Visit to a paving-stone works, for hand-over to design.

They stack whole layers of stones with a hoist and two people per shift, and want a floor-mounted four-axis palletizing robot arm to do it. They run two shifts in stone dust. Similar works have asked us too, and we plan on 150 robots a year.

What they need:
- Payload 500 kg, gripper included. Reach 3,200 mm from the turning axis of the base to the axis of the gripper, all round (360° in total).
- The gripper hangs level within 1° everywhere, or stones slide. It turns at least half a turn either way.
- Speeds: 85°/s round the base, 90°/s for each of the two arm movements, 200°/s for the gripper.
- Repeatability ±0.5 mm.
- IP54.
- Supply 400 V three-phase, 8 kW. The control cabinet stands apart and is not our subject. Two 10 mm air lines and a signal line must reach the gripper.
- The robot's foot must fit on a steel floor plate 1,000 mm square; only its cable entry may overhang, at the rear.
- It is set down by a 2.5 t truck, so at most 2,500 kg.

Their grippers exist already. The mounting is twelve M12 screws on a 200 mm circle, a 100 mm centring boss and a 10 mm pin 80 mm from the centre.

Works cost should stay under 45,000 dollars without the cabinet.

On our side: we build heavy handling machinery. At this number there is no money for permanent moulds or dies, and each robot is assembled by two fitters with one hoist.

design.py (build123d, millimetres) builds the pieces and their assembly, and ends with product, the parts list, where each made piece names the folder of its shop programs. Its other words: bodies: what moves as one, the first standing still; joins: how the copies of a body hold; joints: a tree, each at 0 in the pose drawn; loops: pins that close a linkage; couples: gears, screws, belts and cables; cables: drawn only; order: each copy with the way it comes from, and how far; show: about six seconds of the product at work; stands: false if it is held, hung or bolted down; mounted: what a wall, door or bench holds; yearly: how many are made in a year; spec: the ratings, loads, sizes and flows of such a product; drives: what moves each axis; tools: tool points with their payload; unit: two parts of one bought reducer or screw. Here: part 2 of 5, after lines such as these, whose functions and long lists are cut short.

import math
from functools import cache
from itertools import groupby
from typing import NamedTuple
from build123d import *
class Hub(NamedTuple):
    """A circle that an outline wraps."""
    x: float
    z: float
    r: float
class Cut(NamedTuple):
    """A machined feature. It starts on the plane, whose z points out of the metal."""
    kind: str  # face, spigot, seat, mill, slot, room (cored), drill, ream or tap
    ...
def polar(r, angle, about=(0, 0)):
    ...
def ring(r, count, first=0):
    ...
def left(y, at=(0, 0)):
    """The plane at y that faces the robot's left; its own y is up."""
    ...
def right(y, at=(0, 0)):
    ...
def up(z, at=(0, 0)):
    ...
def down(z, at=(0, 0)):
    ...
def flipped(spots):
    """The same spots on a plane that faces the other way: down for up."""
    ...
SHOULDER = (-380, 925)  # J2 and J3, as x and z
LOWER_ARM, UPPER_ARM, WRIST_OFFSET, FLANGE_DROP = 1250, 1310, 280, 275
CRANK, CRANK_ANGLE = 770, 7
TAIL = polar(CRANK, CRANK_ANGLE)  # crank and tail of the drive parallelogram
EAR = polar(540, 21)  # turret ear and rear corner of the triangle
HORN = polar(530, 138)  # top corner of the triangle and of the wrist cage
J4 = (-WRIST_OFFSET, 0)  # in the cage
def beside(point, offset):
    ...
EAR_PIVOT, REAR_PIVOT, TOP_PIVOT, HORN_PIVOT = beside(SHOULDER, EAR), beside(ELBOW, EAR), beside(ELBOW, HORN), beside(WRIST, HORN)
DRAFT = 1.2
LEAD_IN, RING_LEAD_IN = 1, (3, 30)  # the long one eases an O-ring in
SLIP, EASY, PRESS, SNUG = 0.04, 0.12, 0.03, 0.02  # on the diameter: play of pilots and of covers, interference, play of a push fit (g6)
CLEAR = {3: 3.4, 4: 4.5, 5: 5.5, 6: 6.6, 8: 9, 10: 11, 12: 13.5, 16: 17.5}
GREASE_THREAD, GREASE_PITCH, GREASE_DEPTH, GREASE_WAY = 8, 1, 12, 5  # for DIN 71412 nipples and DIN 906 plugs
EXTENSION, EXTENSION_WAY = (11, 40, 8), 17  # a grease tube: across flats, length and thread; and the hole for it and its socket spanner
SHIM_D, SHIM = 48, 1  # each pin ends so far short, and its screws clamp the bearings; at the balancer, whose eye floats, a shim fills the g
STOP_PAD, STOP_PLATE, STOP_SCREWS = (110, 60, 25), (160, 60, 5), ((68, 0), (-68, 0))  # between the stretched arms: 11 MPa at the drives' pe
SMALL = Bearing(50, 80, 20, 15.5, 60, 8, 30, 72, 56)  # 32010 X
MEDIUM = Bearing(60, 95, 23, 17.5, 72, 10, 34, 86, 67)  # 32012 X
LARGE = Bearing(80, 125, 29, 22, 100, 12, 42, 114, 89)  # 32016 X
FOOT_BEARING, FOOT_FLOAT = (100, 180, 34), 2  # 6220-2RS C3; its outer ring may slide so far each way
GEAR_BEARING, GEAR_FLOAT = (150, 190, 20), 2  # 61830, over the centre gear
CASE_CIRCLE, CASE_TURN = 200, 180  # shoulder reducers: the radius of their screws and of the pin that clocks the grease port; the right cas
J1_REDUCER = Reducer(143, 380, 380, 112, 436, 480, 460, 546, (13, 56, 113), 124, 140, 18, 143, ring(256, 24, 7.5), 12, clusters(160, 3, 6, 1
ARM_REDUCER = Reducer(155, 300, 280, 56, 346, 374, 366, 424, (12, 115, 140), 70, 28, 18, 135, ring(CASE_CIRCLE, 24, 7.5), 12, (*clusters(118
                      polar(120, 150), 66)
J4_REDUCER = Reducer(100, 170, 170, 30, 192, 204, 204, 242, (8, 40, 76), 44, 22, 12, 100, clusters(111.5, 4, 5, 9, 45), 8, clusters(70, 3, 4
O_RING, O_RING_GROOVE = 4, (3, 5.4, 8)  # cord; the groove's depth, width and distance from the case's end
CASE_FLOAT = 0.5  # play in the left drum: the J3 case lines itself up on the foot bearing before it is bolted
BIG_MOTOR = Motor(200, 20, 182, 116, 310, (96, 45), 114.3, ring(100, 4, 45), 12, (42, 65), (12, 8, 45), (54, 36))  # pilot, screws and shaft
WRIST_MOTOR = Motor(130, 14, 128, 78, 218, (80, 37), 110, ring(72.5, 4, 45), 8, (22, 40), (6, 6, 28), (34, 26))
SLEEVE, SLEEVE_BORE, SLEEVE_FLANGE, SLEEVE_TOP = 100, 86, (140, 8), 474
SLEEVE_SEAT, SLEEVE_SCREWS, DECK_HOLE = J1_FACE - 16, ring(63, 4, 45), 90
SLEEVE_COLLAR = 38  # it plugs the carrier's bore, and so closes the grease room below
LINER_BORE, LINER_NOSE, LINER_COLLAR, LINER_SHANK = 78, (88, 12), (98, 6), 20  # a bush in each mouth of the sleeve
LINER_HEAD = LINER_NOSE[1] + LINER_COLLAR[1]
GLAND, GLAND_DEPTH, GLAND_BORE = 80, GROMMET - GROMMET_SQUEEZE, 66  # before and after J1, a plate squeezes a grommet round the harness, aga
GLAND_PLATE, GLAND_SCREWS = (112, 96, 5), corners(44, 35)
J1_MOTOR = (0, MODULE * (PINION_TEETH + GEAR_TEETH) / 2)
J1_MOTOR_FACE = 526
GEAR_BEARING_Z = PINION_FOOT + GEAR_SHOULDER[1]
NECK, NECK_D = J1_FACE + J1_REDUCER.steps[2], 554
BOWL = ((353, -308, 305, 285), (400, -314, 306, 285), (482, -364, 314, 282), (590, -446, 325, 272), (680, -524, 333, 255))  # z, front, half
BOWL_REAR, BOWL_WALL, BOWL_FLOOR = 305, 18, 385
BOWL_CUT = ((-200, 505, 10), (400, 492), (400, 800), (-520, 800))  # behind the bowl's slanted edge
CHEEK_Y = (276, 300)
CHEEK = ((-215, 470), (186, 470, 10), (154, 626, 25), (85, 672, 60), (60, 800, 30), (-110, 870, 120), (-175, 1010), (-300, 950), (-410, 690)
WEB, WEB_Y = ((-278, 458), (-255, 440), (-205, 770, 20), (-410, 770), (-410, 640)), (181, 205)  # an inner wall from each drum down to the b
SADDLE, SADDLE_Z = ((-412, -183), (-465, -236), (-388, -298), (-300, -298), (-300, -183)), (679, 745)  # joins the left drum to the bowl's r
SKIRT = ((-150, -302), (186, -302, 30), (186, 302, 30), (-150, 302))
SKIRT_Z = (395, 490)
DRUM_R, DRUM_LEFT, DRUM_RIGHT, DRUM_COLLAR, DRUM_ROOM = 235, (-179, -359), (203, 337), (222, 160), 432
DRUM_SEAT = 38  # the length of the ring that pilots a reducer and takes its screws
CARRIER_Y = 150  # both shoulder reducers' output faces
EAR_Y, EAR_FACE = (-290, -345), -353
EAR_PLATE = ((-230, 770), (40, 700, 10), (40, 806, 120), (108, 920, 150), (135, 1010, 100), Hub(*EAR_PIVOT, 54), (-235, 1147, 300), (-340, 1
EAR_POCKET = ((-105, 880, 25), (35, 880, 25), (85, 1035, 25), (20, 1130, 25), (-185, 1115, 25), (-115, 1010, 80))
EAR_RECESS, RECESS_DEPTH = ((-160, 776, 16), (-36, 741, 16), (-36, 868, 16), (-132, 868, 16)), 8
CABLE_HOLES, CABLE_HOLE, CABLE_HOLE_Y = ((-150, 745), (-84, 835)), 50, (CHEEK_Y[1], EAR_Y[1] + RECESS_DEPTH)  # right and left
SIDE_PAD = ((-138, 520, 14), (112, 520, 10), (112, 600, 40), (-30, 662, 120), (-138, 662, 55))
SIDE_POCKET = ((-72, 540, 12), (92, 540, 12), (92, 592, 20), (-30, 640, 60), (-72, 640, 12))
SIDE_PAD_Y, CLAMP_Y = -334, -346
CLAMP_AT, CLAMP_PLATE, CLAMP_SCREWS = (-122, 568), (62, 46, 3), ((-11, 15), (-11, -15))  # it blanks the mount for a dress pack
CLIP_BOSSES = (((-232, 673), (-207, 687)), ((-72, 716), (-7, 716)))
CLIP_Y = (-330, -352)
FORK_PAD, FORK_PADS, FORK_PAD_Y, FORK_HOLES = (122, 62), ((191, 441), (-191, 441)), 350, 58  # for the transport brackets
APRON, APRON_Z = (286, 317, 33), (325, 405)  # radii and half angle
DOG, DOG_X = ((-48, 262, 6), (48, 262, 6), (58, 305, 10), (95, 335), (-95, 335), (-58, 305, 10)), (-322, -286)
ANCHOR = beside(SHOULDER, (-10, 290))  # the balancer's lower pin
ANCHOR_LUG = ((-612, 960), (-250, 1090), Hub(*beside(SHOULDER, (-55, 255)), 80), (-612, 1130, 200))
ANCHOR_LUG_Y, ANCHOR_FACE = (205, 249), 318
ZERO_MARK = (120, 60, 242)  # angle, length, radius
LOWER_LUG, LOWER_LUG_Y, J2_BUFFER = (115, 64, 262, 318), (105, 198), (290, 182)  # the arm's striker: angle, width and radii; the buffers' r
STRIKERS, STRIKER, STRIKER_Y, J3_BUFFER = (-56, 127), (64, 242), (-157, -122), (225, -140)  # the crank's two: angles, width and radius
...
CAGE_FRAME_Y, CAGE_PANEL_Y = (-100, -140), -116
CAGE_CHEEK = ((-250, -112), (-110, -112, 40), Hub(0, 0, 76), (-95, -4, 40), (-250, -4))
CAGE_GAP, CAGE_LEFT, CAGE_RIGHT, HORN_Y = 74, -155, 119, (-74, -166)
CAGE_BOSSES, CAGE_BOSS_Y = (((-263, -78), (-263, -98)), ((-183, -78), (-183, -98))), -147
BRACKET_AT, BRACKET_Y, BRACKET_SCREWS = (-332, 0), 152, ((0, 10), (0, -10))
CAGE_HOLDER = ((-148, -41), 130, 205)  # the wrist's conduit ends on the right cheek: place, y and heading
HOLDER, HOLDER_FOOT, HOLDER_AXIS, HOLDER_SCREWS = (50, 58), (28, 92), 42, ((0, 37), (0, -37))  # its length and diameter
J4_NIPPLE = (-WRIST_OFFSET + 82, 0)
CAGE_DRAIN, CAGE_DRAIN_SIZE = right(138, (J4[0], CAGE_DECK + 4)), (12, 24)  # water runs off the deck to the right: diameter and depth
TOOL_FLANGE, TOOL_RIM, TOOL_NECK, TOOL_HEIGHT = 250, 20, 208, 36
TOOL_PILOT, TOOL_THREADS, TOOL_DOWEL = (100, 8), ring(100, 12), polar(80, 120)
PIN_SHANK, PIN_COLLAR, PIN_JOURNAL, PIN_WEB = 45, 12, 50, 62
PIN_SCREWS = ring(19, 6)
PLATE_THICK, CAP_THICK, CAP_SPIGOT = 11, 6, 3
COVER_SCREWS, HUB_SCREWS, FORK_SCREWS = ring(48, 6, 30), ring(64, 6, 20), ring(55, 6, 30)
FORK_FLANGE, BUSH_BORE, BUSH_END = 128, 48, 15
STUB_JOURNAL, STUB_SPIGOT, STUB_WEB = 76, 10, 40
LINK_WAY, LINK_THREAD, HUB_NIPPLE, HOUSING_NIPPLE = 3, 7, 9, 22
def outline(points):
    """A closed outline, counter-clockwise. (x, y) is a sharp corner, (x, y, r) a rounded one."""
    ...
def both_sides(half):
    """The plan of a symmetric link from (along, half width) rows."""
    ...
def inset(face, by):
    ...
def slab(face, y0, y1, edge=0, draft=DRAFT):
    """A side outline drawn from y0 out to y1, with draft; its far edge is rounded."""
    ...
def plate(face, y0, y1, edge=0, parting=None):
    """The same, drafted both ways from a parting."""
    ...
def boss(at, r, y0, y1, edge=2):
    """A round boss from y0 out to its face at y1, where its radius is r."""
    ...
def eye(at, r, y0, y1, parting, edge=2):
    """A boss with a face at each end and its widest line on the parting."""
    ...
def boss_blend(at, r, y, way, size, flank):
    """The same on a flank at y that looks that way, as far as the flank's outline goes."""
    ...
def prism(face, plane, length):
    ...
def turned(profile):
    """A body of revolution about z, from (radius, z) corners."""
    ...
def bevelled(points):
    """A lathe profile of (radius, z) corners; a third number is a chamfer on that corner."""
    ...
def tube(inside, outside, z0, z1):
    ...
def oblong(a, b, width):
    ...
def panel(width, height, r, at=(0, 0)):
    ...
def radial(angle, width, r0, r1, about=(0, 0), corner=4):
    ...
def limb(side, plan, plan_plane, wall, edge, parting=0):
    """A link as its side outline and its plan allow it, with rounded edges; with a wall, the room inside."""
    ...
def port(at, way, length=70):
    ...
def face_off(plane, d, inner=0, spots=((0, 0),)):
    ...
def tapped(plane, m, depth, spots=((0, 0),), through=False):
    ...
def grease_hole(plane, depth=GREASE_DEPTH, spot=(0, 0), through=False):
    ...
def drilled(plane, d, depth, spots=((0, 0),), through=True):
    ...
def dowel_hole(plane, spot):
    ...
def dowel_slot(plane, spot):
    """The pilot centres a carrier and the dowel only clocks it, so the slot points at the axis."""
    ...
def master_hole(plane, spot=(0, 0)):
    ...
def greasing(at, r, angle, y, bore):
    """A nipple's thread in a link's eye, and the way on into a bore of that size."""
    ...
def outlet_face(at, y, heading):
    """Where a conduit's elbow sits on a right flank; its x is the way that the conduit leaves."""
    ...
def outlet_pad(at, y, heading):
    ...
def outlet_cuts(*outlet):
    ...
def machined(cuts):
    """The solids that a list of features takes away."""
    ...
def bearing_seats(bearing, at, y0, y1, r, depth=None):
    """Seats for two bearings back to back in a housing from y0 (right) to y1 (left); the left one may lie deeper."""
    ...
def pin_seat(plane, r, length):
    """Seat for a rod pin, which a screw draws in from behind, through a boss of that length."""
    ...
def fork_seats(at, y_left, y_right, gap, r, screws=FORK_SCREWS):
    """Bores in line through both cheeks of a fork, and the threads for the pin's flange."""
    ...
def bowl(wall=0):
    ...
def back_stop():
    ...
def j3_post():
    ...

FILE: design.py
@cache
def turret_casting():
    with BuildPart() as turret:
        add(bowl())
        add(slab(outline(BOWL_CUT), -400, 400, draft=0), mode=Mode.SUBTRACT)
        add(prism(outline(SKIRT), up(SKIRT_Z[0]), SKIRT_Z[1] - SKIRT_Z[0]))
        add([slab(panel(*FORK_PAD, 5, at), way * 150, way * FORK_PAD_Y, 2, draft=0.6) for at in FORK_PADS for way in (1, -1)])
        add(prism(outline([polar(r, 180 + side * APRON[2]) for r, side in ((400, -1), (400, 1))] + [(0, 0)]), up(APRON_Z[0]), APRON_Z[1] - APRON_Z[0])
            & turned([(APRON[0], APRON_Z[0]), (APRON[1], APRON_Z[0]), (APRON[1], APRON_Z[1]), (APRON[0], APRON_Z[1])]))
        add(prism(outline(DOG), Plane.YZ.offset(DOG_X[0]), DOG_X[1] - DOG_X[0]))
        add(slab(outline(ARM_STOP), *ARM_STOP_Y, 4, draft=0) - slab(outline(ARM_STOP_POCKET), ARM_STOP_Y[0] + 42, ARM_STOP_Y[1] - 22, draft=0))
        add(bowl(BOWL_WALL), mode=Mode.SUBTRACT)
        with Locations((0, 0, NECK)):
            Cylinder(NECK_D / 2, BOWL[0][0] - NECK + 5, align=(Align.CENTER, Align.CENTER, Align.MIN))
        roof = CHAMBER_ROOF + CHAMBER_WALL
        add(turned(bevelled([(0, BOWL_FLOOR - 5), (CHAMBER / 2 + 42, BOWL_FLOOR - 5), (CHAMBER / 2 + CHAMBER_WALL, BOWL_FLOOR + 20), (CHAMBER / 2 + CHAMBER_WALL, roof, 20), (0, roof)])))
        add(prism(panel(BIG_MOTOR.flange, BIG_MOTOR.flange, 16, J1_MOTOR), up(BOWL_FLOOR), J1_MOTOR_FACE - BOWL_FLOOR))
        add([slab(outline(CHEEK), way * CHEEK_Y[0], way * CHEEK_Y[1], 6) for way in (1, -1)])
        add([slab(outline(WEB), way * WEB_Y[0], way * WEB_Y[1], draft=0) for way in (1, -1)])
        add(prism(outline(SADDLE), up(SADDLE_Z[0]), SADDLE_Z[1] - SADDLE_Z[0]))
        add(tube(0, TOWER, CHAMBER_ROOF, J1_MOTOR_FACE))
        add(slab(outline(EAR_PLATE), *EAR_Y, 8) - slab(outline(EAR_POCKET), EAR_Y[0], EAR_Y[0] - 30, 8))
        add(boss(EAR_PIVOT, HOUSING_R, EAR_Y[0] + 20, EAR_FACE))
        add(boss(SHOULDER, DRUM_R - 2, *DRUM_LEFT, 3))
        add([boss(SHOULDER, DRUM_R - 2, *DRUM_RIGHT, 3), boss(SHOULDER, DRUM_COLLAR[0], DRUM_RIGHT[0], DRUM_COLLAR[1], 4)])
        add([slab(outline(ANCHOR_LUG), *ANCHOR_LUG_Y, 8), boss(ANCHOR, 44, ANCHOR_LUG_Y[0] + 2, ANCHOR_FACE)])
        add(slab(radial(ZERO_MARK[0], ZERO_MARK[1], DRUM_R - 10, ZERO_MARK[2], SHOULDER), DRUM_LEFT[0] - 2, DRUM_LEFT[0] - 40, 2))
        add(slab(outline(SIDE_PAD), -CHEEK_Y[1] + 2, SIDE_PAD_Y, 8))
        add(slab(outline(SIDE_POCKET), -CHEEK_Y[0] + 4, SIDE_PAD_Y + 16, draft=5), mode=Mode.SUBTRACT)
        add(slab(panel(CLAMP_PLATE[0] + 10, CLAMP_PLATE[1] + 12, 6, CLAMP_AT), -CHEEK_Y[1] + 2, CLAMP_Y, 3))
        add([slab(oblong(a, b, 32), -CHEEK_Y[1] + 2, y, 3) for (a, b), y in zip(CLIP_BOSSES, CLIP_Y)])
        add([back_stop(), j3_post()])
        add([slab(outline(EAR_RECESS), EAR_Y[1] - 1, EAR_Y[1] + RECESS_DEPTH, 4, draft=10),
             *(Solid.make_cylinder(CABLE_HOLE / 2, 84, side(way * (CHEEK_Y[0] - 10), at)) for side, way, at in zip((right, left), (1, -1), CABLE_HOLES)),
             turned(bevelled([(0, NECK), (CHAMBER / 2, NECK), (CHAMBER / 2, CHAMBER_ROOF, 12), (0, CHAMBER_ROOF)])), prism(panel(*BOWL_DRAIN_SIZE, 4), BOWL_DRAIN.offset(-BOWL_WALL - 6), BOWL_WALL + 8)], mode=Mode.SUBTRACT)
        add(tube(0, GEAR_BOSS, GEAR_BEARING_Z, CHAMBER_ROOF + 1))
    return turret.part


def drum_cuts(side, way, inner_y, play, turn):
    """One drum's seat for a shoulder reducer, and the holes for its grease tubes."""
    seat_y = CARRIER_Y + ARM_REDUCER.steps[1]
    seat = side(way * seat_y, SHOULDER)
    inlet, vent = rim(SHOULDER, DRUM_R + 2, 0, way * (CARRIER_Y + ARM_REDUCER.port)), rim(SHOULDER, DRUM_R + 2, 90 + way * (90 - VENT_ANGLE), way * (CARRIER_Y + VENT_Z))
    return [Cut("room", side(way * 380, SHOULDER), DRUM_ROOM, 380 - seat_y), face_off(seat, ARM_REDUCER.flange, ARM_REDUCER.nose),
            Cut("seat", seat, ARM_REDUCER.nose + play, DRUM_SEAT, through=True), Cut("room", seat.offset(-DRUM_SEAT), ARM_REDUCER.nose + 30, seat_y - DRUM_SEAT - abs(inner_y) + 1),
            tapped(seat, 12, 28, ARM_REDUCER.case_holes), dowel_hole(seat, polar(CASE_CIRCLE, turn)),
            drilled(inlet, EXTENSION_WAY, DRUM_R - ARM_REDUCER.nose / 2 - 10), drilled(vent, EXTENSION_WAY, DRUM_R + 4 - DRUM_ROOM / 2)]


FORK_SPOTS = tuple((x + side * FORK_HOLES / 2, z) for x, z in FORK_PADS for side in (1, -1))
TURRET_CUTS = [
    face_off(down(NECK), NECK_D, J1_REDUCER.spigot), Cut("seat", down(NECK), J1_REDUCER.spigot, J1_REDUCER.length - J1_REDUCER.steps[2] + 3, inner=CHAMBER, lead=RING_LEAD_IN),
    tapped(down(NECK), 12, 24, J1_REDUCER.case_holes),
    face_off(down(GEAR_BEARING_Z), GEAR_BOSS, GEAR_BEARING[1]), Cut("seat", down(GEAR_BEARING_Z), GEAR_BEARING[1], SEAL_Z - GEAR_BEARING_Z, inner=SLEEVE_SEAL[0]),
    Cut("seat", down(SEAL_Z), *SLEEVE_SEAL, inner=TOWER_BORE), Cut("room", down(SEAL_Z + SLEEVE_SEAL[1]), TOWER_BORE, TOWER_STEP - SEAL_Z - SLEEVE_SEAL[1]),
    face_off(TOWER_GLAND, TOWER, GLAND), Cut("seat", TOWER_GLAND, GLAND, GLAND_DEPTH, inner=GLAND_BORE), tapped(TOWER_GLAND, 6, 14, GLAND_SCREWS),
    Cut("room", TOWER_GLAND.offset(-GLAND_DEPTH), GLAND_BORE, J1_MOTOR_FACE - GLAND_DEPTH - TOWER_STEP),
    face_off(up(J1_MOTOR_FACE, J1_MOTOR), (BIG_MOTOR.flange,) * 2, BIG_MOTOR.pilot), Cut("seat", up(J1_MOTOR_FACE, J1_MOTOR), BIG_MOTOR.pilot, 12, through=True),
    Cut("room", up(J1_MOTOR_FACE - 12, J1_MOTOR), BIG_MOTOR.pilot + 8, J1_MOTOR_FACE - 16 - CHAMBER_ROOF - CHAMBER_WALL), Cut("room", up(J1_MOTOR_FACE - 12, J1_MOTOR), PINION_WAY, J1_MOTOR_FACE - CHAMBER_ROOF - 10),
    tapped(up(J1_MOTOR_FACE, J1_MOTOR), 12, 24, BIG_MOTOR.screws),
    grease_hole(up(CHAMBER_ROOF + CHAMBER_WALL), CHAMBER_WALL, J1_NIPPLE, through=True),
    *drum_cuts(left, -1, DRUM_LEFT[0], CASE_FLOAT, 0), *drum_cuts(right, 1, DRUM_COLLAR[1], 0, CASE_TURN),
    master_hole(Plane((DOG_X[0], 0, DOG[0][1] + 16), z_dir=(-1, 0, 0))), master_hole(rim(SHOULDER, DRUM_COLLAR[0] + 0.5, J2_MASTER, J2_MASTER_Y[0])),
    master_hole(rim(SHOULDER, ZERO_MARK[2], ZERO_MARK[0], DRUM_LEFT[0] - 20)),
    *pin_seat(left(EAR_FACE, EAR_PIVOT), HOUSING_R - 2, EAR_Y[0] + 20 - EAR_FACE), *pin_seat(right(ANCHOR_FACE, ANCHOR), 42, ANCHOR_FACE - ANCHOR_LUG_Y[0]),
    *(cut for face in (left(-FORK_PAD_Y), right(FORK_PAD_Y)) for cut in (face_off(face, FORK_PAD, spots=FORK_PADS), tapped(face, 20, 32, FORK_SPOTS))),
    *(tapped(face, 8, 15) for face in BUFFER_SEATS),
    tapped(left(CLAMP_Y, CLAMP_AT), 6, 12, CLAMP_SCREWS), *(tapped(left(y), 8, 14, spots) for spots, y in zip(CLIP_BOSSES, CLIP_Y))]


def make_turret():
    with BuildPart() as turret:
        add(turret_casting())
        add(machined(TURRET_CUTS), mode=Mode.SUBTRACT)
    return turret.part


# ================================================================ shoulder drives
@cache
def motor_adapter_casting():
    flange, room = ARM_REDUCER.flange / 2, ADAPTER_ROOM[0] / 2
    with BuildPart() as adapter:
        add(turned([(room + 2, ARM_REDUCER.steps[2]), (flange + 1, ARM_REDUCER.steps[2]), (flange, ADAPTER_FLANGE), (room + 27, ADAPTER_FLANGE, 3), (room + ADAPTER_WALL, ADAPTER_ROOM[1] + ADAPTER_WALL, 14),
                    (136, ADAPTER_ROOM[1] + ADAPTER_WALL, 6), (132, ADAPTER_TOP), (0, ADAPTER_TOP), (0, ADAPTER_ROOF), (78, ADAPTER_ROOF, 8), (84, ADAPTER_ROOM[1], 8), (room, ADAPTER_ROOM[1], 8)]))
        extrude(up(ADAPTER_TOP) * panel(ADAPTER_PAD, ADAPTER_PAD, 14), MOTOR_FACE - ADAPTER_TOP, taper=DRAFT)
        extrude(up(ADAPTER_FLANGE - 1) * radial(VENT_ANGLE, VENT_BOSS[0], room + 10, VENT_BOSS[1], corner=3), 2 * (VENT_Z - ADAPTER_FLANGE), taper=DRAFT)
        with BuildSketch(up(ADAPTER_TOP)):
            with Locations(*DRUM_SCREWS):
                Circle(DRUM_SCREW_BOSS / 2)
        extrude(amount=COVER_SEAT - ADAPTER_TOP)
    return adapter.part

MOTOR_ADAPTER_CUTS = [
    face_off(down(ARM_REDUCER.steps[2]), ARM_REDUCER.flange + 2, ARM_REDUCER.spigot),
    Cut("seat", down(ARM_REDUCER.steps[2]), ARM_REDUCER.spigot, ARM_REDUCER.length - ARM_REDUCER.steps[2] + 1, inner=ADAPTER_ROOM[0], lead=RING_LEAD_IN),
    grease_hole(ADAPTER_VENT), drilled(ADAPTER_VENT, GREASE_WAY, VENT_BOSS[1] + 6 - ADAPTER_ROOM[0] / 2),
    face_off(up(MOTOR_FACE), (ADAPTER_PAD,) * 2, BIG_MOTOR.pilot), tapped(up(MOTOR_FACE), 12, 24, BIG_MOTOR.screws),
    Cut("seat", up(MOTOR_FACE), BIG_MOTOR.pilot, MOTOR_FACE - ADAPTER_ROOF, through=True),
    Cut("seat", down(ADAPTER_ROOF), BIG_MOTOR.pilot, MOTOR_FACE - ADAPTER_ROOF - 1.5 * LEAD_IN, through=True),  # finished from this side, true to the reducer's seat
    face_off(up(COVER_SEAT), DRUM_SCREW_BOSS, 0, DRUM_SCREWS), tapped(up(COVER_SEAT), 5, 12, DRUM_SCREWS),
    face_off(up(ADAPTER_FLANGE), 18, 0, ARM_REDUCER.case_holes), drilled(down(ARM_REDUCER.steps[2]), CLEAR[12], ADAPTER_FLANGE - ARM_REDUCER.steps[2], ARM_REDUCER.case_holes)]


def make_motor_adapter():
    with BuildPart() as adapter:
        add(motor_adapter_casting())
        add(machined(MOTOR_ADAPTER_CUTS), mode=Mode.SUBTRACT)
    return adapter.part


@cache
def drum_cover_casting():
    r, flat, wall = COVER_D / 2, COVER_FLAT / 2, COVER_WALL
    with BuildPart() as cover:
        add(turned([(r - wall, COVER_SKIRT), (r + 0.6, COVER_SKIRT), (r, COVER_RIM + 8, 9), (flat, COVER_FACE, 100), (0, COVER_FACE), (0, COVER_SEAT),
                    (flat, COVER_SEAT, 100), (r - wall - 1, COVER_RIM, 4)]))  # the roof thickens from the rim to the window's frame, which feeds it
        extrude(up(COVER_FACE) * panel(MOTOR_PAD, MOTOR_PAD, 16), COVER_TOP - COVER_FACE, taper=5)
        extrude(up(COVER_SEAT) * panel(COVER_WINDOW, COVER_WINDOW, 16), COVER_TOP - COVER_SEAT, taper=-DRAFT, mode=Mode.SUBTRACT)
    return cover.part


DRUM_COVER_CUTS = [
    face_off(up(COVER_TOP), (MOTOR_PAD,) * 2, (COVER_WINDOW,) * 2), face_off(down(COVER_SEAT), DRUM_SCREW_BOSS, 0, DRUM_SCREWS),
    Cut("mill", up(COVER_TOP), 10, DRUM_SCREW_SINK, DRUM_SCREWS), drilled(up(COVER_TOP), CLEAR[5], COVER_TOP - COVER_SEAT, DRUM_SCREWS)]


def make_drum_cover():
    with BuildPart() as cover:
        add(drum_cover_casting())
        add(machined(DRUM_COVER_CUTS), mode=Mode.SUBTRACT)
    return cover.part


# ================================================================ lower arm
LOWER_PLAN_PLANE = Plane((0, 0, 0), x_dir=(0, 0, 1), z_dir=(-1, 0, 0))


def crotch(grow=0):
    half, root = FORK + grow, FORK_ROOT - grow
    return prism(outline([(root, -half, half - 12), (1500, -half), (1500, half), (root, half, half - 12)]), LOWER_PLAN_PLANE.offset(-300), 600)


def tail_relief(grow=0):
    half, r, across = TAIL_RELIEF[0] / 2 + grow, RELIEF_CORNER + grow, Plane(PAD_SEAT.origin, x_dir=PAD_SEAT.x_dir, z_dir=-PAD_SEAT.y_dir)
    return prism(outline([(-half, -grow, r), (half, -grow, r), (half + 10, 80), (-half - 10, 80)]), across.offset(-TAIL_RELIEF[1] / 2), TAIL_RELIEF[1])


@cache
def lower_arm_room():
    with BuildPart() as room:
        add(limb(LOWER_SIDE, both_sides(LOWER_PLAN), LOWER_PLAN_PLANE, LOWER_WALL, 6))
        add([crotch(LOWER_WALL), prism(panel(600, 600, 1), up(FORK_ROOT + 70), 400)], mode=Mode.SUBTRACT)
        add(tail_relief(LOWER_WALL), mode=Mode.SUBTRACT)
        add([slab(outline(STOP_WEB), way * STOP_WEB_Y[0], way * STOP_WEB_Y[1], draft=0) for way in (1, -1)], mode=Mode.SUBTRACT)
        add([boss((0, 0), 112, -140, FOOT_HUB_FACE + FOOT_BEARING[2] + 16, 6), boss((0, 0), FOOT_R, 140, FOOT_Y[0] - 2, 6)], mode=Mode.SUBTRACT)
        add([port(at, way) for at, way in LOWER_PORTS])
    return room.part


def foot_blend():
    """A cove that runs along the arm's underside and on round its hub."""
    hub, corner, size = LOWER_SIDE[0], LOWER_SIDE[-1], FOOT_BLEND
    lean = math.degrees(math.atan2(corner[1], corner[0]) + math.acos(hub.r / math.hypot(*corner[:2])))
    wall, floor = hub.r - 3, FOOT_Y[0] + 1
    across = Plane((0, 0, 0), x_dir=(polar(1, lean)[0], 0, polar(1, lean)[1]), z_dir=(polar(1, lean + 90)[0], 0, polar(1, lean + 90)[1]))
    cove = across * outline([(wall - 4, floor - size - 6), (wall, floor - size - 6), (wall, floor, size), (wall + size + 6, floor), (wall + size + 6, floor + 4), (wall - 4, floor + 4)])
    with BuildPart() as blend:
        revolve(cove, Axis((0, 0, 0), (0, -1, 0)), 120)
        extrude(cove, 200, dir=-across.z_dir)
        add(boss((0, 0), FOOT_R - 1.5 * FOOT_EDGE, 0, FOOT_Y[1], 0), mode=Mode.INTERSECT)
    return blend.part


@cache
def lower_arm_body():
    top = (0, LOWER_ARM)
    with BuildPart() as arm:
        add(limb(LOWER_SIDE, both_sides(LOWER_PLAN), LOWER_PLAN_PLANE, 0, LOWER_EDGE))
        add([boss(top, STUB_BOSS, -FORK + 10, FORK_LEFT, 5), boss(top, FORK_R - 2, FORK - 10, FORK_RIGHT, 5)])
        add([crotch(), tail_relief()], mode=Mode.SUBTRACT)
        add(plate(outline(FOOT_WEB), FOOT_Y[0] + 2, FOOT_Y[0] + 26, 5))
        with Locations(right(0)):
            add(turned([(0, FOOT_Y[0]), (FOOT_R, FOOT_Y[0], FOOT_EDGE), (FOOT_R - 1.5, FOOT_Y[1], 4), (0, FOOT_Y[1])]))
        add(boss((0, 0), FOOT_HUB, -100, FOOT_HUB_FACE, 0))
        add([slab(outline(LOWER_BLOCK), -105, LOWER_BLOCK_Y, 5, draft=2), slab(radial(*LOWER_LUG, corner=6), *LOWER_LUG_Y, 2, draft=0.6), outlet_pad(*LOWER_OUTLET)])
        angle, width, _, tip = LOWER_LUG
        add(slab(radial(angle, width - 4, FOOT_R - 20, tip - 2, corner=6), LOWER_LUG_Y[0], FOOT_Y[1] - 3, 2))  # it ties the striker into the disc
        add([foot_blend(), boss_blend(top, STUB_BOSS, -LOWER_PLAN[-1][1], -1, STUB_BLEND, inset(outline(LOWER_SIDE), 1.5 * LOWER_EDGE))])
    return arm.part


def carrier_cuts(side, face_y, way):
    """Where a shoulder reducer's carrier is piloted and pinned; the reducer's own y is up on both sides."""
    face, floor = side(face_y), side(way * CARRIER_Y)
    return [face_off(face, ARM_REDUCER.pilot + 40, ARM_REDUCER.pilot), Cut("seat", face, ARM_REDUCER.pilot, abs(face_y) - CARRIER_Y, inner=FOOT_POCKET[0]), *dowel_slot(floor, ARM_REDUCER.dowel)]


LOWER_ARM_CUTS = [
    *carrier_cuts(right, FOOT_Y[1], 1), Cut("room", right(CARRIER_Y), *FOOT_POCKET), tapped(right(CARRIER_Y), 16, 29, ARM_REDUCER.carrier_holes),
    tapped(left(FOOT_Y[0]), 12, 16, (FOOT_PLUG,)), face_off(left(FOOT_HUB_FACE), 2 * FOOT_HUB, FOOT_BEARING[1]),
    Cut("seat", left(FOOT_HUB_FACE), FOOT_BEARING[1], FOOT_SEAT, inner=160), Cut("room", left(FOOT_HUB_FACE + FOOT_SEAT), 160, 15),
    face_off(left(FORK_LEFT, (0, LOWER_ARM)), 2 * STUB_BOSS - 8, STUB_RECESS[0]), Cut("seat", left(FORK_LEFT, (0, LOWER_ARM)), *STUB_RECESS, inner=LARGE.track),
    Cut("seat", left(FORK_LEFT + STUB_RECESS[1], (0, LOWER_ARM)), LARGE.track, -FORK_LEFT - STUB_RECESS[1] - FORK, through=True),
    tapped(left(FORK_LEFT + STUB_RECESS[1], (0, LOWER_ARM)), 10, 22, STUB_SCREWS),
    face_off(right(FORK_RIGHT, (0, LOWER_ARM)), 2 * FORK_R - 14, LARGE.track), Cut("seat", right(FORK_RIGHT, (0, LOWER_ARM)), LARGE.track, FORK_RIGHT - FORK, through=True),
    tapped(PAD_SEAT, 8, LOWER_WALL, STOP_SCREWS, through=True), *outlet_cuts(*LOWER_OUTLET), master_hole(rim((0, 0), FOOT_R - 1, J2_MASTER, J2_MASTER_Y[1]))]


def make_lower_arm():
    with BuildPart() as arm:
        add(lower_arm_body())
        add(lower_arm_room(), mode=Mode.SUBTRACT)
        add(machined(LOWER_ARM_CUTS), mode=Mode.SUBTRACT)
    return arm.part


# ================================================================ crank and push rod
def fork_slot(start, end):
    return prism(outline([(start, -SLOT_HALF, 20), (end, -SLOT_HALF), (end, SLOT_HALF), (start, SLOT_HALF, 20)]), up(-300), 700)


@cache
def crank_casting():
    tip = (CRANK, 0)
    with BuildPart() as pocket:
        add(slab(outline(CRANK_POCKET), 120, -160, draft=2))
        split(bisect_by=CRANK_FLOOR)
        fillet(pocket.faces().filter_by(CRANK_FLOOR)[0].edges(), 8)
    with BuildPart() as crank:
        add(limb(CRANK_SIDE, CRANK_PLAN, Plane.XY, 0, 6, parting=CRANK_PARTING))
        add(slab(outline(CRANK_RIB), STRIKER_Y[1] - 2, CRANK_RIB_Y, 6, draft=2))
        add([pocket.part, slab(outline(RIB_POCKET), CRANK_RIB_Y + 1, RIB_POCKET_FLOOR, 6, draft=3)], mode=Mode.SUBTRACT)
        add([boss(tip, 64, -50, -CRANK_CHEEK, 0), boss(tip, 64, 70, CHEEK_FACE, 0), boss((0, 0), ARM_REDUCER.pilot / 2 + 20, -140, CRANK_FACE, 0)])
        add([plate(radial(angle, STRIKER[0], 120, STRIKER[1]), STRIKER_Y[0] + 1, STRIKER_Y[1] - 1, 2, CRANK_PARTING) for angle in STRIKERS])
        add(plate(radial(POINTER[0] + 2, POINTER[1], 120, POINTER_ARM), STRIKER_Y[0] + 3, STRIKER_Y[1] - 3, 2, CRANK_PARTING))
        add(slab(radial(*POINTER, 196, ZERO_MARK[2]), *POINTER_Y, 2))
        add(slab(radial(FOLD + 90, FOLD_LUG[0], -FOLD_LUG[1], 0, FOLD_BUFFER), STRIKER_Y[0] + 2, STRIKER_Y[1] + 4, draft=0))
        add(fork_slot(CRANK_SLOT, CRANK + 100), mode=Mode.SUBTRACT)
        journal, shoulder, end = (FOOT_BEARING[0] + PRESS) / 2, CRANK_STUB[1], CRANK_STUB[1] + FOOT_BEARING[2]
        with Locations(right(CRANK_STUB[0])):
            add(turned([(0, 0), (journal + 9, 0), (journal + 8, shoulder), (journal, shoulder), (journal, end - LEAD_IN), (journal - LEAD_IN, end), (0, end)]))
    return crank.part


CRANK_CUTS = [*carrier_cuts(left, CRANK_FACE, -1), tapped(left(-CARRIER_Y), 16, CARRIER_Y - 122, ARM_REDUCER.carrier_holes, through=True),
              tapped(FOLD_SEAT, 8, 15), master_hole(rim((0, 0), ZERO_MARK[2], POINTER[0], POINTER_Y[1] + 10)),
              Cut("spigot", right(sum(CRANK_STUB) + FOOT_BEARING[2]), FOOT_BEARING[0] + PRESS, FOOT_BEARING[2], inner=FOOT_BEARING[0] + 16), *fork_seats((CRANK, 0), -CRANK_CHEEK, CHEEK_FACE, SLOT_HALF, 64)]


def make_crank():
    with BuildPart() as crank:
        add(crank_casting())
        add(machined(CRANK_CUTS), mode=Mode.SUBTRACT)
    return crank.part


@cache
def push_rod_casting():
    low, high = PUSH_WAIST
    plan = ((-200, PUSH_NECK), (low - 15, PUSH_NECK, 20), (low, PUSH_HALF, 20), (high, PUSH_HALF, 20), (high + 15, PUSH_NECK, 20), (LOWER_ARM + 200, PUSH_NECK))
    with BuildPart() as rod:
        add(limb(PUSH_SIDE, both_sides(plan), LOWER_PLAN_PLANE, 0, 5))
        add([eye((0, z), 62, -PUSH_EYE, PUSH_EYE, 0) for z in (0, LOWER_ARM)])
        pocket = panel(76, PUSH_POCKET[1] - PUSH_POCKET[0], 24, (54, sum(PUSH_POCKET) / 2))
        add([slab(pocket, way * (PUSH_HALF + 1), way * 9, 7, draft=8) for way in (1, -1)], mode=Mode.SUBTRACT)
    return rod.part


PUSH_ROD_CUTS = [cut for z, angle in ((0, -45), (LOWER_ARM, 45)) for cut in (*bearing_seats(MEDIUM, (0, z), PUSH_EYE, -PUSH_EYE, 60), *greasing((0, z), PUSH_SIDE[0].r, angle, 0, MEDIUM.shoulder))]


def make_push_rod():
    with BuildPart() as rod:
        add(push_rod_casting())
        add(machined(PUSH_ROD_CUTS), mode=Mode.SUBTRACT)
    return rod.part


# ================================================================ upper arm
def lug_wedge():
    first, last = LUG_RECESS[2]
    return outline([(0, 0), polar(160, first), polar(180, (first + last) / 2), polar(160, last)])


@cache
def upper_arm_room():
    with BuildPart() as room:
        add(limb(UPPER_SIDE, both_sides(UPPER_PLAN), Plane.XY, UPPER_WALL, 6))
        add([eye((0, 0), LUG_RECESS[0] + 4, -150, 150, 0), prism(panel(400, 400, 1, (-UPPER_ARM - 130, 0)), up(-200), 400), prism(panel(600, 400, 1, (TAIL_SLOT - TAIL_ROOT + 300, 0)), up(-200), 600)], mode=Mode.SUBTRACT)
        ribs = [radial(TAIL_SLOPE + 90, TAIL_RIB[0], 0, TAIL_RIB[1], polar(along, TAIL_SLOPE, TAIL_STRIKER)) for along in TAIL_RIBS]
        add([slab(face, 150, -150, draft=0) for face in (inset(lug_wedge(), -UPPER_WALL - 2), *ribs)], mode=Mode.SUBTRACT)  # the wall goes on behind the recess, into the hub
        add(port(*UPPER_PORT))
    return room.part


@cache
def upper_arm_body():
    with BuildPart() as arm:
        add(limb(UPPER_SIDE, both_sides(UPPER_PLAN), Plane.XY, 0, UPPER_EDGE))
        add([boss(at, r, way * y0, way * y1, edge) for way in (1, -1) for at, r, y0, y1, edge in (((0, 0), 75, 100, UPPER_HUB, 2), ((-UPPER_ARM, 0), 62, 60, UPPER_TIP, 0), (TAIL, 64, 70, CHEEK_FACE, 0))])
        add([outlet_pad(*UPPER_INLET), outlet_pad(*UPPER_OUTLET)])
        floor, half, _ = LUG_RECESS
        recess = slab(lug_wedge(), half, -half, draft=0) - boss((0, 0), floor - 2, 100, -100, 0)
        add([recess, fork_slot(TAIL_SLOT, TAIL[0] + 100)], mode=Mode.SUBTRACT)
    return arm.part


UPPER_ARM_CUTS = [*bearing_seats(LARGE, (0, 0), UPPER_HUB, -UPPER_HUB, 73), *bearing_seats(MEDIUM, (-UPPER_ARM, 0), UPPER_TIP, -UPPER_TIP, 62),
                  *fork_seats(TAIL, -CHEEK_FACE, CHEEK_FACE, SLOT_HALF, 64), *outlet_cuts(*UPPER_INLET), *outlet_cuts(*UPPER_OUTLET), tapped(TIP_FACE, 6, 12, TIP_HOLES),
                  *greasing((0, 0), UPPER_SIDE[3].r, 295, 0, LARGE.shoulder), *greasing((-UPPER_ARM, 0), UPPER_SIDE[0].r, 215, 0, MEDIUM.shoulder)]


def make_upper_arm():
    with BuildPart() as arm:
        add(upper_arm_body())
        add(upper_arm_room(), mode=Mode.SUBTRACT)
        add(machined(UPPER_ARM_CUTS), mode=Mode.SUBTRACT)
    return arm.part


# ================================================================ levelling links
def levelling_rod(length, y, eyes):
    """An I-section with a middle rib between two eyes (z, radius, right face, left face)."""
    half = ROD_DEPTH / 2
    side = (Hub(0, 0, 48), (half, ROD_FLARE - 40, 300), (half, length - ROD_FLARE + 40, 300), Hub(0, length, 48), (-half, length - ROD_FLARE + 40, 300), (-half, ROD_FLARE - 40, 300))
    inner, outer = ROD_RIB / 2 + ROD_POCKET / 2, length / 2 - 78 - ROD_POCKET / 2
    with BuildPart() as rod:
        add(plate(outline(side), y - ROD_HALF, y + ROD_HALF, 5))
        for end in (1, -1):
            pocket = oblong((0, length / 2 + end * inner), (0, length / 2 + end * outer), ROD_POCKET)
            add([slab(pocket, y + way * (ROD_HALF + 1), y + way * ROD_WEB / 2, 5, draft=10) for way in (1, -1)], mode=Mode.SUBTRACT)
        add([eye((0, z), r, y0, y1, y) for z, r, y0, y1 in eyes])
        add([boss_blend((0, z), r, y - ROD_HALF, -1, EYE_BLEND, inset(outline(side), 5)) for z, r, _, face in eyes if y - ROD_HALF - face > EYE_BLEND])
    return rod.part


HORN_EYE = (HORN_Y[1] - PIVOT_GAP, HORN_Y[1] - PIVOT_GAP - EYE_WIDTH)
TOP_EYE = (TOP_ROD_Y + 28, TRIANGLE_TOP + PIVOT_GAP)
REAR_EYE = (TRIANGLE_Y[1] - PIVOT_GAP, TRIANGLE_Y[1] - PIVOT_GAP - EYE_WIDTH)
EAR_EYE = (EAR_FACE - PIVOT_GAP, EAR_FACE - PIVOT_GAP - HOUSING_WIDTH)
DEEP_SEAT = SMALL.depth + HOUSING_WIDTH - EYE_WIDTH


@cache
def top_rod_casting():
    return levelling_rod(UPPER_ARM, TOP_ROD_Y, ((0, EYE_R + 2, *TOP_EYE), (UPPER_ARM, EYE_R, *HORN_EYE)))


@cache
def rear_rod_casting():
    return levelling_rod(LOWER_ARM, REAR_ROD_Y, ((0, HOUSING_R, *EAR_EYE), (LOWER_ARM, EYE_R, *REAR_EYE)))


TOP_ROD_CUTS = [*pin_seat(left(TOP_EYE[1]), EYE_R, TOP_EYE[0] - TOP_EYE[1]), *bearing_seats(SMALL, (0, UPPER_ARM), *HORN_EYE, EYE_R - 2),
                *greasing((0, UPPER_ARM), EYE_R + 1, -26, HORN_EYE[0] - EYE_WIDTH / 2, SMALL.shoulder)]
REAR_ROD_CUTS = [*bearing_seats(SMALL, (0, 0), *EAR_EYE, HOUSING_R - 2, DEEP_SEAT), tapped(left(EAR_EYE[1]), 5, 13, COVER_SCREWS), *bearing_seats(SMALL, (0, LOWER_ARM), *REAR_EYE, EYE_R - 2),
                 *greasing((0, 0), HOUSING_R + 1, 0, EAR_EYE[1] + HOUSING_NIPPLE, SMALL.outside), *greasing((0, LOWER_ARM), EYE_R + 1, 20, REAR_EYE[0] - EYE_WIDTH / 2, SMALL.shoulder)]


def make_top_rod():
    with BuildPart() as rod:
        add(top_rod_casting())
        add(machined(TOP_ROD_CUTS), mode=Mode.SUBTRACT)
    return rod.part


def make_rear_rod():
    with BuildPart() as rod:
        add(rear_rod_casting())
        add(machined(REAR_ROD_CUTS), mode=Mode.SUBTRACT)
    return rod.part


TRIANGLE_PARTING = TRIANGLE_Y[1] + PANEL_DEPTH + TRIANGLE_WEB


@cache
def triangle_casting():
    inner, outer = TRIANGLE_Y
    with BuildPart() as link:
        add(plate(outline(TRIANGLE), inner, outer + 2, 5, TRIANGLE_PARTING))
        add(slab(outline(TRIANGLE_PANEL), outer, outer + PANEL_DEPTH + 2, 3, draft=20), mode=Mode.SUBTRACT)
        add(slab(outline(TRIANGLE_PANEL), inner + 1, TRIANGLE_PARTING + 2, 6, draft=3), mode=Mode.SUBTRACT)
        add([eye((0, 0), TRIANGLE_HUB_R, *TRIANGLE_HUB, TRIANGLE_PARTING), eye(HORN, HOUSING_R, TRIANGLE_TOP, TRIANGLE_TOP - HOUSING_WIDTH, TRIANGLE_PARTING),
             eye(EAR, EYE_R + 2, TRIANGLE_BACK, outer, TRIANGLE_PARTING), slab(oblong(*TRIANGLE_EYE, 26), outer + 14, outer - 14, 2)])
        add([boss_blend(at, r, outer + PANEL_DEPTH + 2, -1, TRIANGLE_BLEND, inset(outline(TRIANGLE), 5)) for at, r in (((0, 0), TRIANGLE_HUB_R), (HORN, HOUSING_R))])
    return link.part


HUB_SPACER = STUB_JOURNAL - 2 * MEDIUM.width
HUB_SEAT = TRIANGLE_HUB[0] - TRIANGLE_HUB[1] - MEDIUM.depth - HUB_SPACER
TRIANGLE_CUTS = [
    *bearing_seats(MEDIUM, (0, 0), *TRIANGLE_HUB, TRIANGLE_HUB_R - 2, HUB_SEAT), tapped(left(TRIANGLE_HUB[1]), 5, 13, HUB_SCREWS),
    *bearing_seats(SMALL, HORN, TRIANGLE_TOP, TRIANGLE_TOP - HOUSING_WIDTH, HOUSING_R - 2, DEEP_SEAT), tapped(left(TRIANGLE_TOP - HOUSING_WIDTH, HORN), 5, 13, COVER_SCREWS),
    *pin_seat(left(TRIANGLE_Y[1], EAR), EYE_R, TRIANGLE_BACK - TRIANGLE_Y[1]), tapped(left(TRIANGLE_Y[1] - 14), 8, 14, TRIANGLE_EYE[:1]),
    *greasing((0, 0), TRIANGLE_HUB_R + 1, 350, TRIANGLE_HUB[1] + HUB_NIPPLE, MEDIUM.outside), *greasing(HORN, HOUSING_R + 1, 70, TRIANGLE_TOP - HOUSING_WIDTH + HOUSING_NIPPLE, SMALL.outside)]


def make_triangle():
    with BuildPart() as link:
        add(triangle_casting())
        add(machined(TRIANGLE_CUTS), mode=Mode.SUBTRACT)
    return link.part

# ================================================================ wrist
@cache
def wrist_cage_casting():
    (r0, z0), (r1, z1), (r2, z2) = CAGE_CONE
    with BuildPart() as shell:
        with BuildSketch(Plane.XZ):
            with BuildLine():
                ThreePointArc((r0, z0), (r1, z1), (r2, z2))
                ThreePointArc((r0 - CAGE_WALL + 3, CAGE_DECK), (r1 - CAGE_WALL, z1), (r2 - CAGE_WALL, z2))
                Line((r2, z2), (r2 - CAGE_WALL, z2))
                Polyline((r0, z0), (CAGE_RING / 2, z0 - 6), (CAGE_RING / 2, CAGE_SEAT), (0, CAGE_SEAT), (0, CAGE_DECK), (r0 - CAGE_WALL + 3, CAGE_DECK))
            make_face()
        revolve(axis=Axis.Z)
    with BuildPart() as cage:
        with Locations(J4):
            add(shell.part)
        add(prism(outline([(y, CAGE_SEAT - 1 if z < CAGE_DECK else z, *r) for y, z, *r in CAGE_FRONT]), Plane.YZ.offset(-600), 600), mode=Mode.INTERSECT)
        add([prism(outline(CAGE_WINDOW), Plane.YZ.offset(-600), 600 - WRIST_OFFSET - 70), slab(outline(CAGE_OPEN), -200, 60, draft=0),
             slab(outline(CAGE_BACK), 50, 200, draft=0)], mode=Mode.SUBTRACT)
        add(plate(outline(CAGE_FRAME), *CAGE_FRAME_Y, 7) - [slab(outline(window), CAGE_FRAME_Y[1] - 5, CAGE_FRAME_Y[0] + 5, draft=0) for window in CAGE_WINDOWS])
        add([boss_blend(at, r, CAGE_FRAME_Y[1], -1, EYE_BLEND, inset(outline(CAGE_FRAME), 7)) for at, r in (((0, 0), 65), (HORN, EYE_R))])
        add(slab(outline(CAGE_PANEL), CAGE_FRAME_Y[1] - 1, CAGE_PANEL_Y, 6, draft=12), mode=Mode.SUBTRACT)
        add(plate(outline(CAGE_CHEEK), CAGE_GAP + 2, CAGE_RIGHT - 3, 6) - prism(panel(2 * r0 - 30, 2 * r0 - 30, r0 - 16, J4), up(CAGE_DECK), 200))
        add([eye((0, 0), 65, -CAGE_GAP, CAGE_LEFT, -120), eye((0, 0), 62, CAGE_GAP, CAGE_RIGHT, 96), eye(HORN, EYE_R, *HORN_Y, -120)])
        add([boss(at, 11.5, CAGE_PANEL_Y + 6, CAGE_BOSS_Y) for at in sum(CAGE_BOSSES, ())])
        at, face, heading = CAGE_HOLDER
        add(slab(radial(heading, HOLDER_FOOT[1] + 2, -HOLDER_FOOT[0] / 2 - 1, HOLDER_FOOT[0] / 2 + 1, at, 10), CAGE_RIGHT - 14, face, 2))
        add(slab(oblong(*(beside(BRACKET_AT, spot) for spot in BRACKET_SCREWS), 26), 128, BRACKET_Y, 2))
        add(prism(panel(WRIST_MOTOR.flange + 4, WRIST_MOTOR.flange + 4, 10, J4), up(CAGE_DECK - 1), CAGE_MOTOR_FACE - CAGE_DECK + 1))
    return cage.part


J4_ROOM = J4_FACE + J4_REDUCER.length + J4_REDUCER.gear + 14
WRIST_CAGE_CUTS = [
    face_off(down(CAGE_SEAT, J4), CAGE_RING, J4_REDUCER.spigot), Cut("seat", down(CAGE_SEAT, J4), J4_REDUCER.spigot, J4_REDUCER.length - J4_REDUCER.steps[2] + 2, inner=186, lead=RING_LEAD_IN),
    Cut("room", down(CAGE_SEAT, J4), 186, J4_ROOM - CAGE_SEAT), tapped(down(CAGE_SEAT, J4), 8, 17, J4_REDUCER.case_holes),
    face_off(up(CAGE_MOTOR_FACE, J4), (WRIST_MOTOR.flange + 4,) * 2, WRIST_MOTOR.pilot), Cut("seat", up(CAGE_MOTOR_FACE, J4), WRIST_MOTOR.pilot, CAGE_MOTOR_FACE - J4_ROOM, through=True), tapped(up(CAGE_MOTOR_FACE, J4), 8, 18, WRIST_MOTOR.screws),
    grease_hole(up(CAGE_DECK), CAGE_DECK - J4_ROOM, J4_NIPPLE, through=True), Cut("drill", CAGE_DRAIN, *CAGE_DRAIN_SIZE, jigged=True),
    *fork_seats((0, 0), CAGE_LEFT, CAGE_RIGHT, CAGE_GAP, 62), *pin_seat(left(HORN_Y[1], HORN), EYE_R - 2, HORN_Y[0] - HORN_Y[1]),
    tapped(left(CAGE_BOSS_Y), 8, 14, sum(CAGE_BOSSES, ())), tapped(right(BRACKET_Y, BRACKET_AT), 6, 40, BRACKET_SCREWS, through=True), tapped(outlet_face(*CAGE_HOLDER), 6, 13, HOLDER_SCREWS)]


def make_wrist_cage():
    with BuildPart() as cage:
        add(wrist_cage_casting())
        add(machined(WRIST_CAGE_CUTS), mode=Mode.SUBTRACT)
    return cage.part


# ================================================================ turned pieces
def lathe_piece(profile, cuts=()):
    with BuildPart() as piece:
        add(turned(profile))
        if cuts:
            add(machined(cuts), mode=Mode.SUBTRACT)
    return piece.part


C = LEAD_IN
PIN_END = PIN_COLLAR + PIN_JOURNAL
PIN_TIP = PIN_END - SHIM
ROD_PIN = bevelled([(0, -PIN_SHANK), ((SMALL.bore + PRESS) / 2, -PIN_SHANK, C), ((SMALL.bore + PRESS) / 2, 0), (SMALL.track / 2, 0), (SMALL.track / 2, PIN_COLLAR, C),
                    (SMALL.journal / 2, PIN_COLLAR), (SMALL.journal / 2, PIN_TIP, C), (0, PIN_TIP)])
ROD_PIN_CUTS = [tapped(down(-PIN_SHANK), 16, 32), tapped(up(PIN_TIP), 6, 16, PIN_SCREWS)]


def make_rod_pin():
    return lathe_piece(ROD_PIN, ROD_PIN_CUTS)


def spacer_profile(bearing, length):
    """The ring between a pivot's two cones. Its ends are ground on the bench, to the pair as measured in its link, for 0.02 of preload
    once the screws have clamped cone, ring and cone solid. A dummy pin keeps the three in line until the pin pushes it out."""
    inside, outside = (d / 2 for d in bearing.spacer)
    return bevelled([(inside, 0, C), (outside, 0), (outside, length), (inside, length, C)])


ROD_SPACER, PUSH_ROD_SPACER = spacer_profile(SMALL, EYE_WIDTH - 2 * SMALL.depth), spacer_profile(MEDIUM, 2 * (PUSH_EYE - MEDIUM.depth))
WRIST_SPACER, TRIANGLE_SPACER, ELBOW_SPACER = spacer_profile(MEDIUM, 2 * (UPPER_TIP - MEDIUM.depth)), spacer_profile(MEDIUM, HUB_SPACER), spacer_profile(LARGE, 2 * (UPPER_HUB - LARGE.depth))


def make_rod_spacer():
    return lathe_piece(ROD_SPACER)


def make_push_rod_spacer():
    return lathe_piece(PUSH_ROD_SPACER)


def make_wrist_spacer():
    return lathe_piece(WRIST_SPACER)


def make_triangle_spacer():
    return lathe_piece(TRIANGLE_SPACER)


def make_elbow_spacer():
    return lathe_piece(ELBOW_SPACER)


END_PLATE = bevelled([(0, 0), (34, 0, 0.5), (34, PLATE_THICK, C), (0, PLATE_THICK)])
END_PLATE_CUTS = [drilled(up(PLATE_THICK), CLEAR[6], PLATE_THICK, PIN_SCREWS)]


def make_end_plate():
    return lathe_piece(END_PLATE, END_PLATE_CUTS)


CAP_NECK = PIVOT_GAP + EYE_WIDTH + 1 - PIN_END
PIVOT_CAP = bevelled([(0, 0), (SMALL.track / 2, 0, C), (SMALL.track / 2, CAP_NECK), (EYE_R - 1, CAP_NECK), (EYE_R - 1, CAP_NECK + CAP_THICK, 1.5), (0, CAP_NECK + CAP_THICK)])
PIVOT_CAP_CUTS = [drilled(up(CAP_NECK + CAP_THICK), CLEAR[6], CAP_NECK + CAP_THICK, PIN_SCREWS)]


def make_pivot_cap():
    return lathe_piece(PIVOT_CAP, PIVOT_CAP_CUTS)


def cover_profile(bore, r):
    return bevelled([(0, -CAP_SPIGOT), ((bore - EASY) / 2, -CAP_SPIGOT, 0.5), ((bore - EASY) / 2, 0), (r, 0), (r, CAP_THICK, C), (0, CAP_THICK)])


PIVOT_COVER, HUB_COVER = cover_profile(SMALL.outside, HOUSING_R), cover_profile(MEDIUM.outside, TRIANGLE_HUB_R - 1)
PIVOT_COVER_CUTS = [drilled(up(CAP_THICK), CLEAR[5], CAP_THICK, COVER_SCREWS)]
EAR_COVER_CUTS = [*PIVOT_COVER_CUTS, tapped(up(CAP_THICK), 6, CAP_THICK, ring(48, 6), through=True)]  # with jacking threads
HUB_COVER_CUTS = [drilled(up(CAP_THICK), CLEAR[5], CAP_THICK, HUB_SCREWS)]


def make_pivot_cover():
    return lathe_piece(PIVOT_COVER, PIVOT_COVER_CUTS)


def make_ear_cover():
    return lathe_piece(PIVOT_COVER, EAR_COVER_CUTS)


def make_hub_cover():
    return lathe_piece(HUB_COVER, HUB_COVER_CUTS)


def cone_back(bearing, face):
    """How far from the middle a bearing's inner ring ends, in a housing that reaches to that face."""
    return face - bearing.depth + bearing.width


def fork_pin(cheek, face):
    """Profile and holes of a flanged pin for a fork, from the left cheek's face inward."""
    shoulder, end = cone_back(MEDIUM, face) - cheek, -cheek - cone_back(MEDIUM, face) - BUSH_BORE + SHIM
    track = (MEDIUM.track - SLIP) / 2
    profile = bevelled([(0, end), (MEDIUM.journal / 2, end, C), (MEDIUM.journal / 2, shoulder), (track, shoulder, C), (track, 0), (FORK_FLANGE / 2, 0), (FORK_FLANGE / 2, CAP_THICK, C), (0, CAP_THICK)])
    return profile, [tapped(down(end), 16, 33), drilled(up(CAP_THICK), CLEAR[5], CAP_THICK, FORK_SCREWS)]


CRANK_PIN, CRANK_PIN_CUTS = fork_pin(CRANK_CHEEK, PUSH_EYE)
FORK_PIN, FORK_PIN_CUTS = fork_pin(CHEEK_FACE, PUSH_EYE)
WRIST_PIN, WRIST_PIN_CUTS = fork_pin(-CAGE_LEFT, UPPER_TIP)


def make_crank_pin():
    return lathe_piece(CRANK_PIN, CRANK_PIN_CUTS)


def make_fork_pin():
    return lathe_piece(FORK_PIN, FORK_PIN_CUTS)


def make_wrist_pin():
    return lathe_piece(WRIST_PIN, WRIST_PIN_CUTS)


BUSH_LENGTH = BUSH_BORE + BUSH_END
FORK_BUSH = bevelled([((MEDIUM.journal + SLIP) / 2, 0, 0.5), ((MEDIUM.track - SLIP) / 2, 0, C), ((MEDIUM.track - SLIP) / 2, BUSH_LENGTH, C), (CLEAR[16] / 2, BUSH_LENGTH),
                      (CLEAR[16] / 2, BUSH_BORE), ((MEDIUM.journal + SLIP) / 2, BUSH_BORE)])


def make_fork_bush():
    return lathe_piece(FORK_BUSH)


# The elbow shaft and its bush run to the right, so their z is y; the stub's z runs left from its flange.
STUB_Y = FORK_LEFT + STUB_RECESS[1]
ELBOW_CONE, SHAFT_START, SHAFT_END = cone_back(LARGE, UPPER_HUB), STUB_Y + STUB_SPIGOT, 190
ELBOW_TRACK = (LARGE.track - SLIP) / 2
ELBOW_SHAFT = bevelled([(0, SHAFT_START), (ELBOW_TRACK, SHAFT_START, C), (ELBOW_TRACK, -ELBOW_CONE, C), (LARGE.journal / 2, -ELBOW_CONE), (LARGE.journal / 2, SHAFT_END, C), (0, SHAFT_END)])
ELBOW_SHAFT_CUTS = [tapped(down(SHAFT_START), 16, 34), tapped(up(SHAFT_END), 16, 34)]


def make_elbow_shaft():
    return lathe_piece(ELBOW_SHAFT, ELBOW_SHAFT_CUTS)


BUSH_SCREW, BUSH_TIP, KEY_WAY = SHAFT_END + STUB_WEB, ANCHOR_FACE + PIN_END, 26
ELBOW_BUSH = bevelled([((LARGE.journal + SLIP) / 2, ELBOW_CONE, 0.5), (ELBOW_TRACK, ELBOW_CONE, C), (ELBOW_TRACK, FORK_RIGHT + 13), (SMALL.track / 2, ANCHOR_FACE), (SMALL.track / 2, ANCHOR_FACE + PIN_COLLAR),
                       (SMALL.bore / 2, ANCHOR_FACE + PIN_COLLAR), (SMALL.bore / 2, BUSH_TIP, C), (KEY_WAY / 2, BUSH_TIP), (KEY_WAY / 2, BUSH_SCREW), (CLEAR[16] / 2, BUSH_SCREW),
                       (CLEAR[16] / 2, SHAFT_END + SHIM), ((LARGE.journal + SLIP) / 2, SHAFT_END + SHIM)])
ELBOW_BUSH_CUTS = [tapped(up(BUSH_TIP), 6, 16, PIN_SCREWS)]


def make_elbow_bush():  # it carries the balancer's upper eye
    return lathe_piece(ELBOW_BUSH, ELBOW_BUSH_CUTS)


STUB_COLLAR = STUB_Y - TRIANGLE_HUB[0] + MEDIUM.depth - MEDIUM.width
STUB_END, STUB_SCREW = STUB_COLLAR + STUB_JOURNAL, STUB_WEB - STUB_SPIGOT
STUB_TIP = STUB_END - SHIM
TRIANGLE_STUB = bevelled([(CLEAR[16] / 2, -STUB_SPIGOT), (ELBOW_TRACK, -STUB_SPIGOT, C), (ELBOW_TRACK, 0), (STUB_FLANGE[0] / 2, 0), (STUB_FLANGE[0] / 2, STUB_FLANGE[1], C), (56, STUB_FLANGE[1]),
                          (MEDIUM.track / 2, 38), (MEDIUM.track / 2, STUB_COLLAR, C), (MEDIUM.journal / 2, STUB_COLLAR), (MEDIUM.journal / 2, STUB_TIP, C), (KEY_WAY / 2, STUB_TIP),
                          (KEY_WAY / 2, STUB_SCREW), (CLEAR[16] / 2, STUB_SCREW)])
TRIANGLE_STUB_CUTS = [tapped(up(STUB_TIP), 6, 16, PIN_SCREWS), drilled(down(0), CLEAR[10], STUB_FLANGE[1], flipped(STUB_SCREWS))]


def make_triangle_stub():
    return lathe_piece(TRIANGLE_STUB, TRIANGLE_STUB_CUTS)


SLEEVE_LENGTH = SLEEVE_TOP - SLEEVE_SEAT
SLEEVE_PLUG, SLEEVE_RING = J1_REDUCER.bore - EASY, SLEEVE_COLLAR - O_RING_GROOVE[2]
SLEEVE_GROOVE = (J1_REDUCER.bore - 2 * O_RING_GROOVE[0], SLEEVE_RING + O_RING_GROOVE[1] / 2, SLEEVE_RING - O_RING_GROOVE[1] / 2)  # floor, top and bottom
CABLE_SLEEVE = bevelled([(SLEEVE_BORE / 2, 0, 0.5), ((SLEEVE_FLANGE[0] - EASY) / 2, 0, 0.5), ((SLEEVE_FLANGE[0] - EASY) / 2, SLEEVE_FLANGE[1]), (SLEEVE_PLUG / 2, SLEEVE_FLANGE[1]),
                         (SLEEVE_PLUG / 2, SLEEVE_COLLAR, C), (SLEEVE / 2, SLEEVE_COLLAR), (SLEEVE / 2, SLEEVE_LENGTH, 2), (SLEEVE_BORE / 2, SLEEVE_LENGTH, 0.5)])
CABLE_SLEEVE_CUTS = [drilled(down(0), CLEAR[6], SLEEVE_FLANGE[1], SLEEVE_SCREWS)]


def make_cable_sleeve():
    floor, top, bottom = SLEEVE_GROOVE
    with BuildPart() as sleeve:
        add(lathe_piece(CABLE_SLEEVE, CABLE_SLEEVE_CUTS))
        add(tube(floor, J1_REDUCER.bore, bottom, top), mode=Mode.SUBTRACT)
    return sleeve.part


LINER_LENGTH = LINER_HEAD + LINER_SHANK
SLEEVE_LINER = bevelled([(LINER_BORE / 2, 0, 3), (LINER_NOSE[0] / 2, 0, C), (LINER_NOSE[0] / 2, LINER_NOSE[1]), (LINER_COLLAR[0] / 2, LINER_NOSE[1], 0.5), (LINER_COLLAR[0] / 2, LINER_HEAD),
                         (SLEEVE_BORE / 2 + 0.05, LINER_HEAD), (SLEEVE_BORE / 2 + 0.05, LINER_LENGTH, C), (LINER_BORE / 2, LINER_LENGTH, 2)])


def make_sleeve_liner():
    return lathe_piece(SLEEVE_LINER)


TOOL_BACK, TOOL_SINK = FLANGE_DROP + J4_FACE, 12
TOOL_FLANGE_PROFILE = bevelled([(0, TOOL_PILOT[1]), (TOOL_PILOT[0] / 2, TOOL_PILOT[1]), (TOOL_PILOT[0] / 2, 0, C), (TOOL_FLANGE / 2, 0, C), (TOOL_FLANGE / 2, TOOL_RIM), (TOOL_NECK / 2 + 5, TOOL_HEIGHT - 5),
                                (TOOL_NECK / 2, TOOL_HEIGHT), ((J4_REDUCER.carrier + SLIP) / 2, TOOL_HEIGHT, C), ((J4_REDUCER.carrier + SLIP) / 2, TOOL_BACK), (0, TOOL_BACK)])
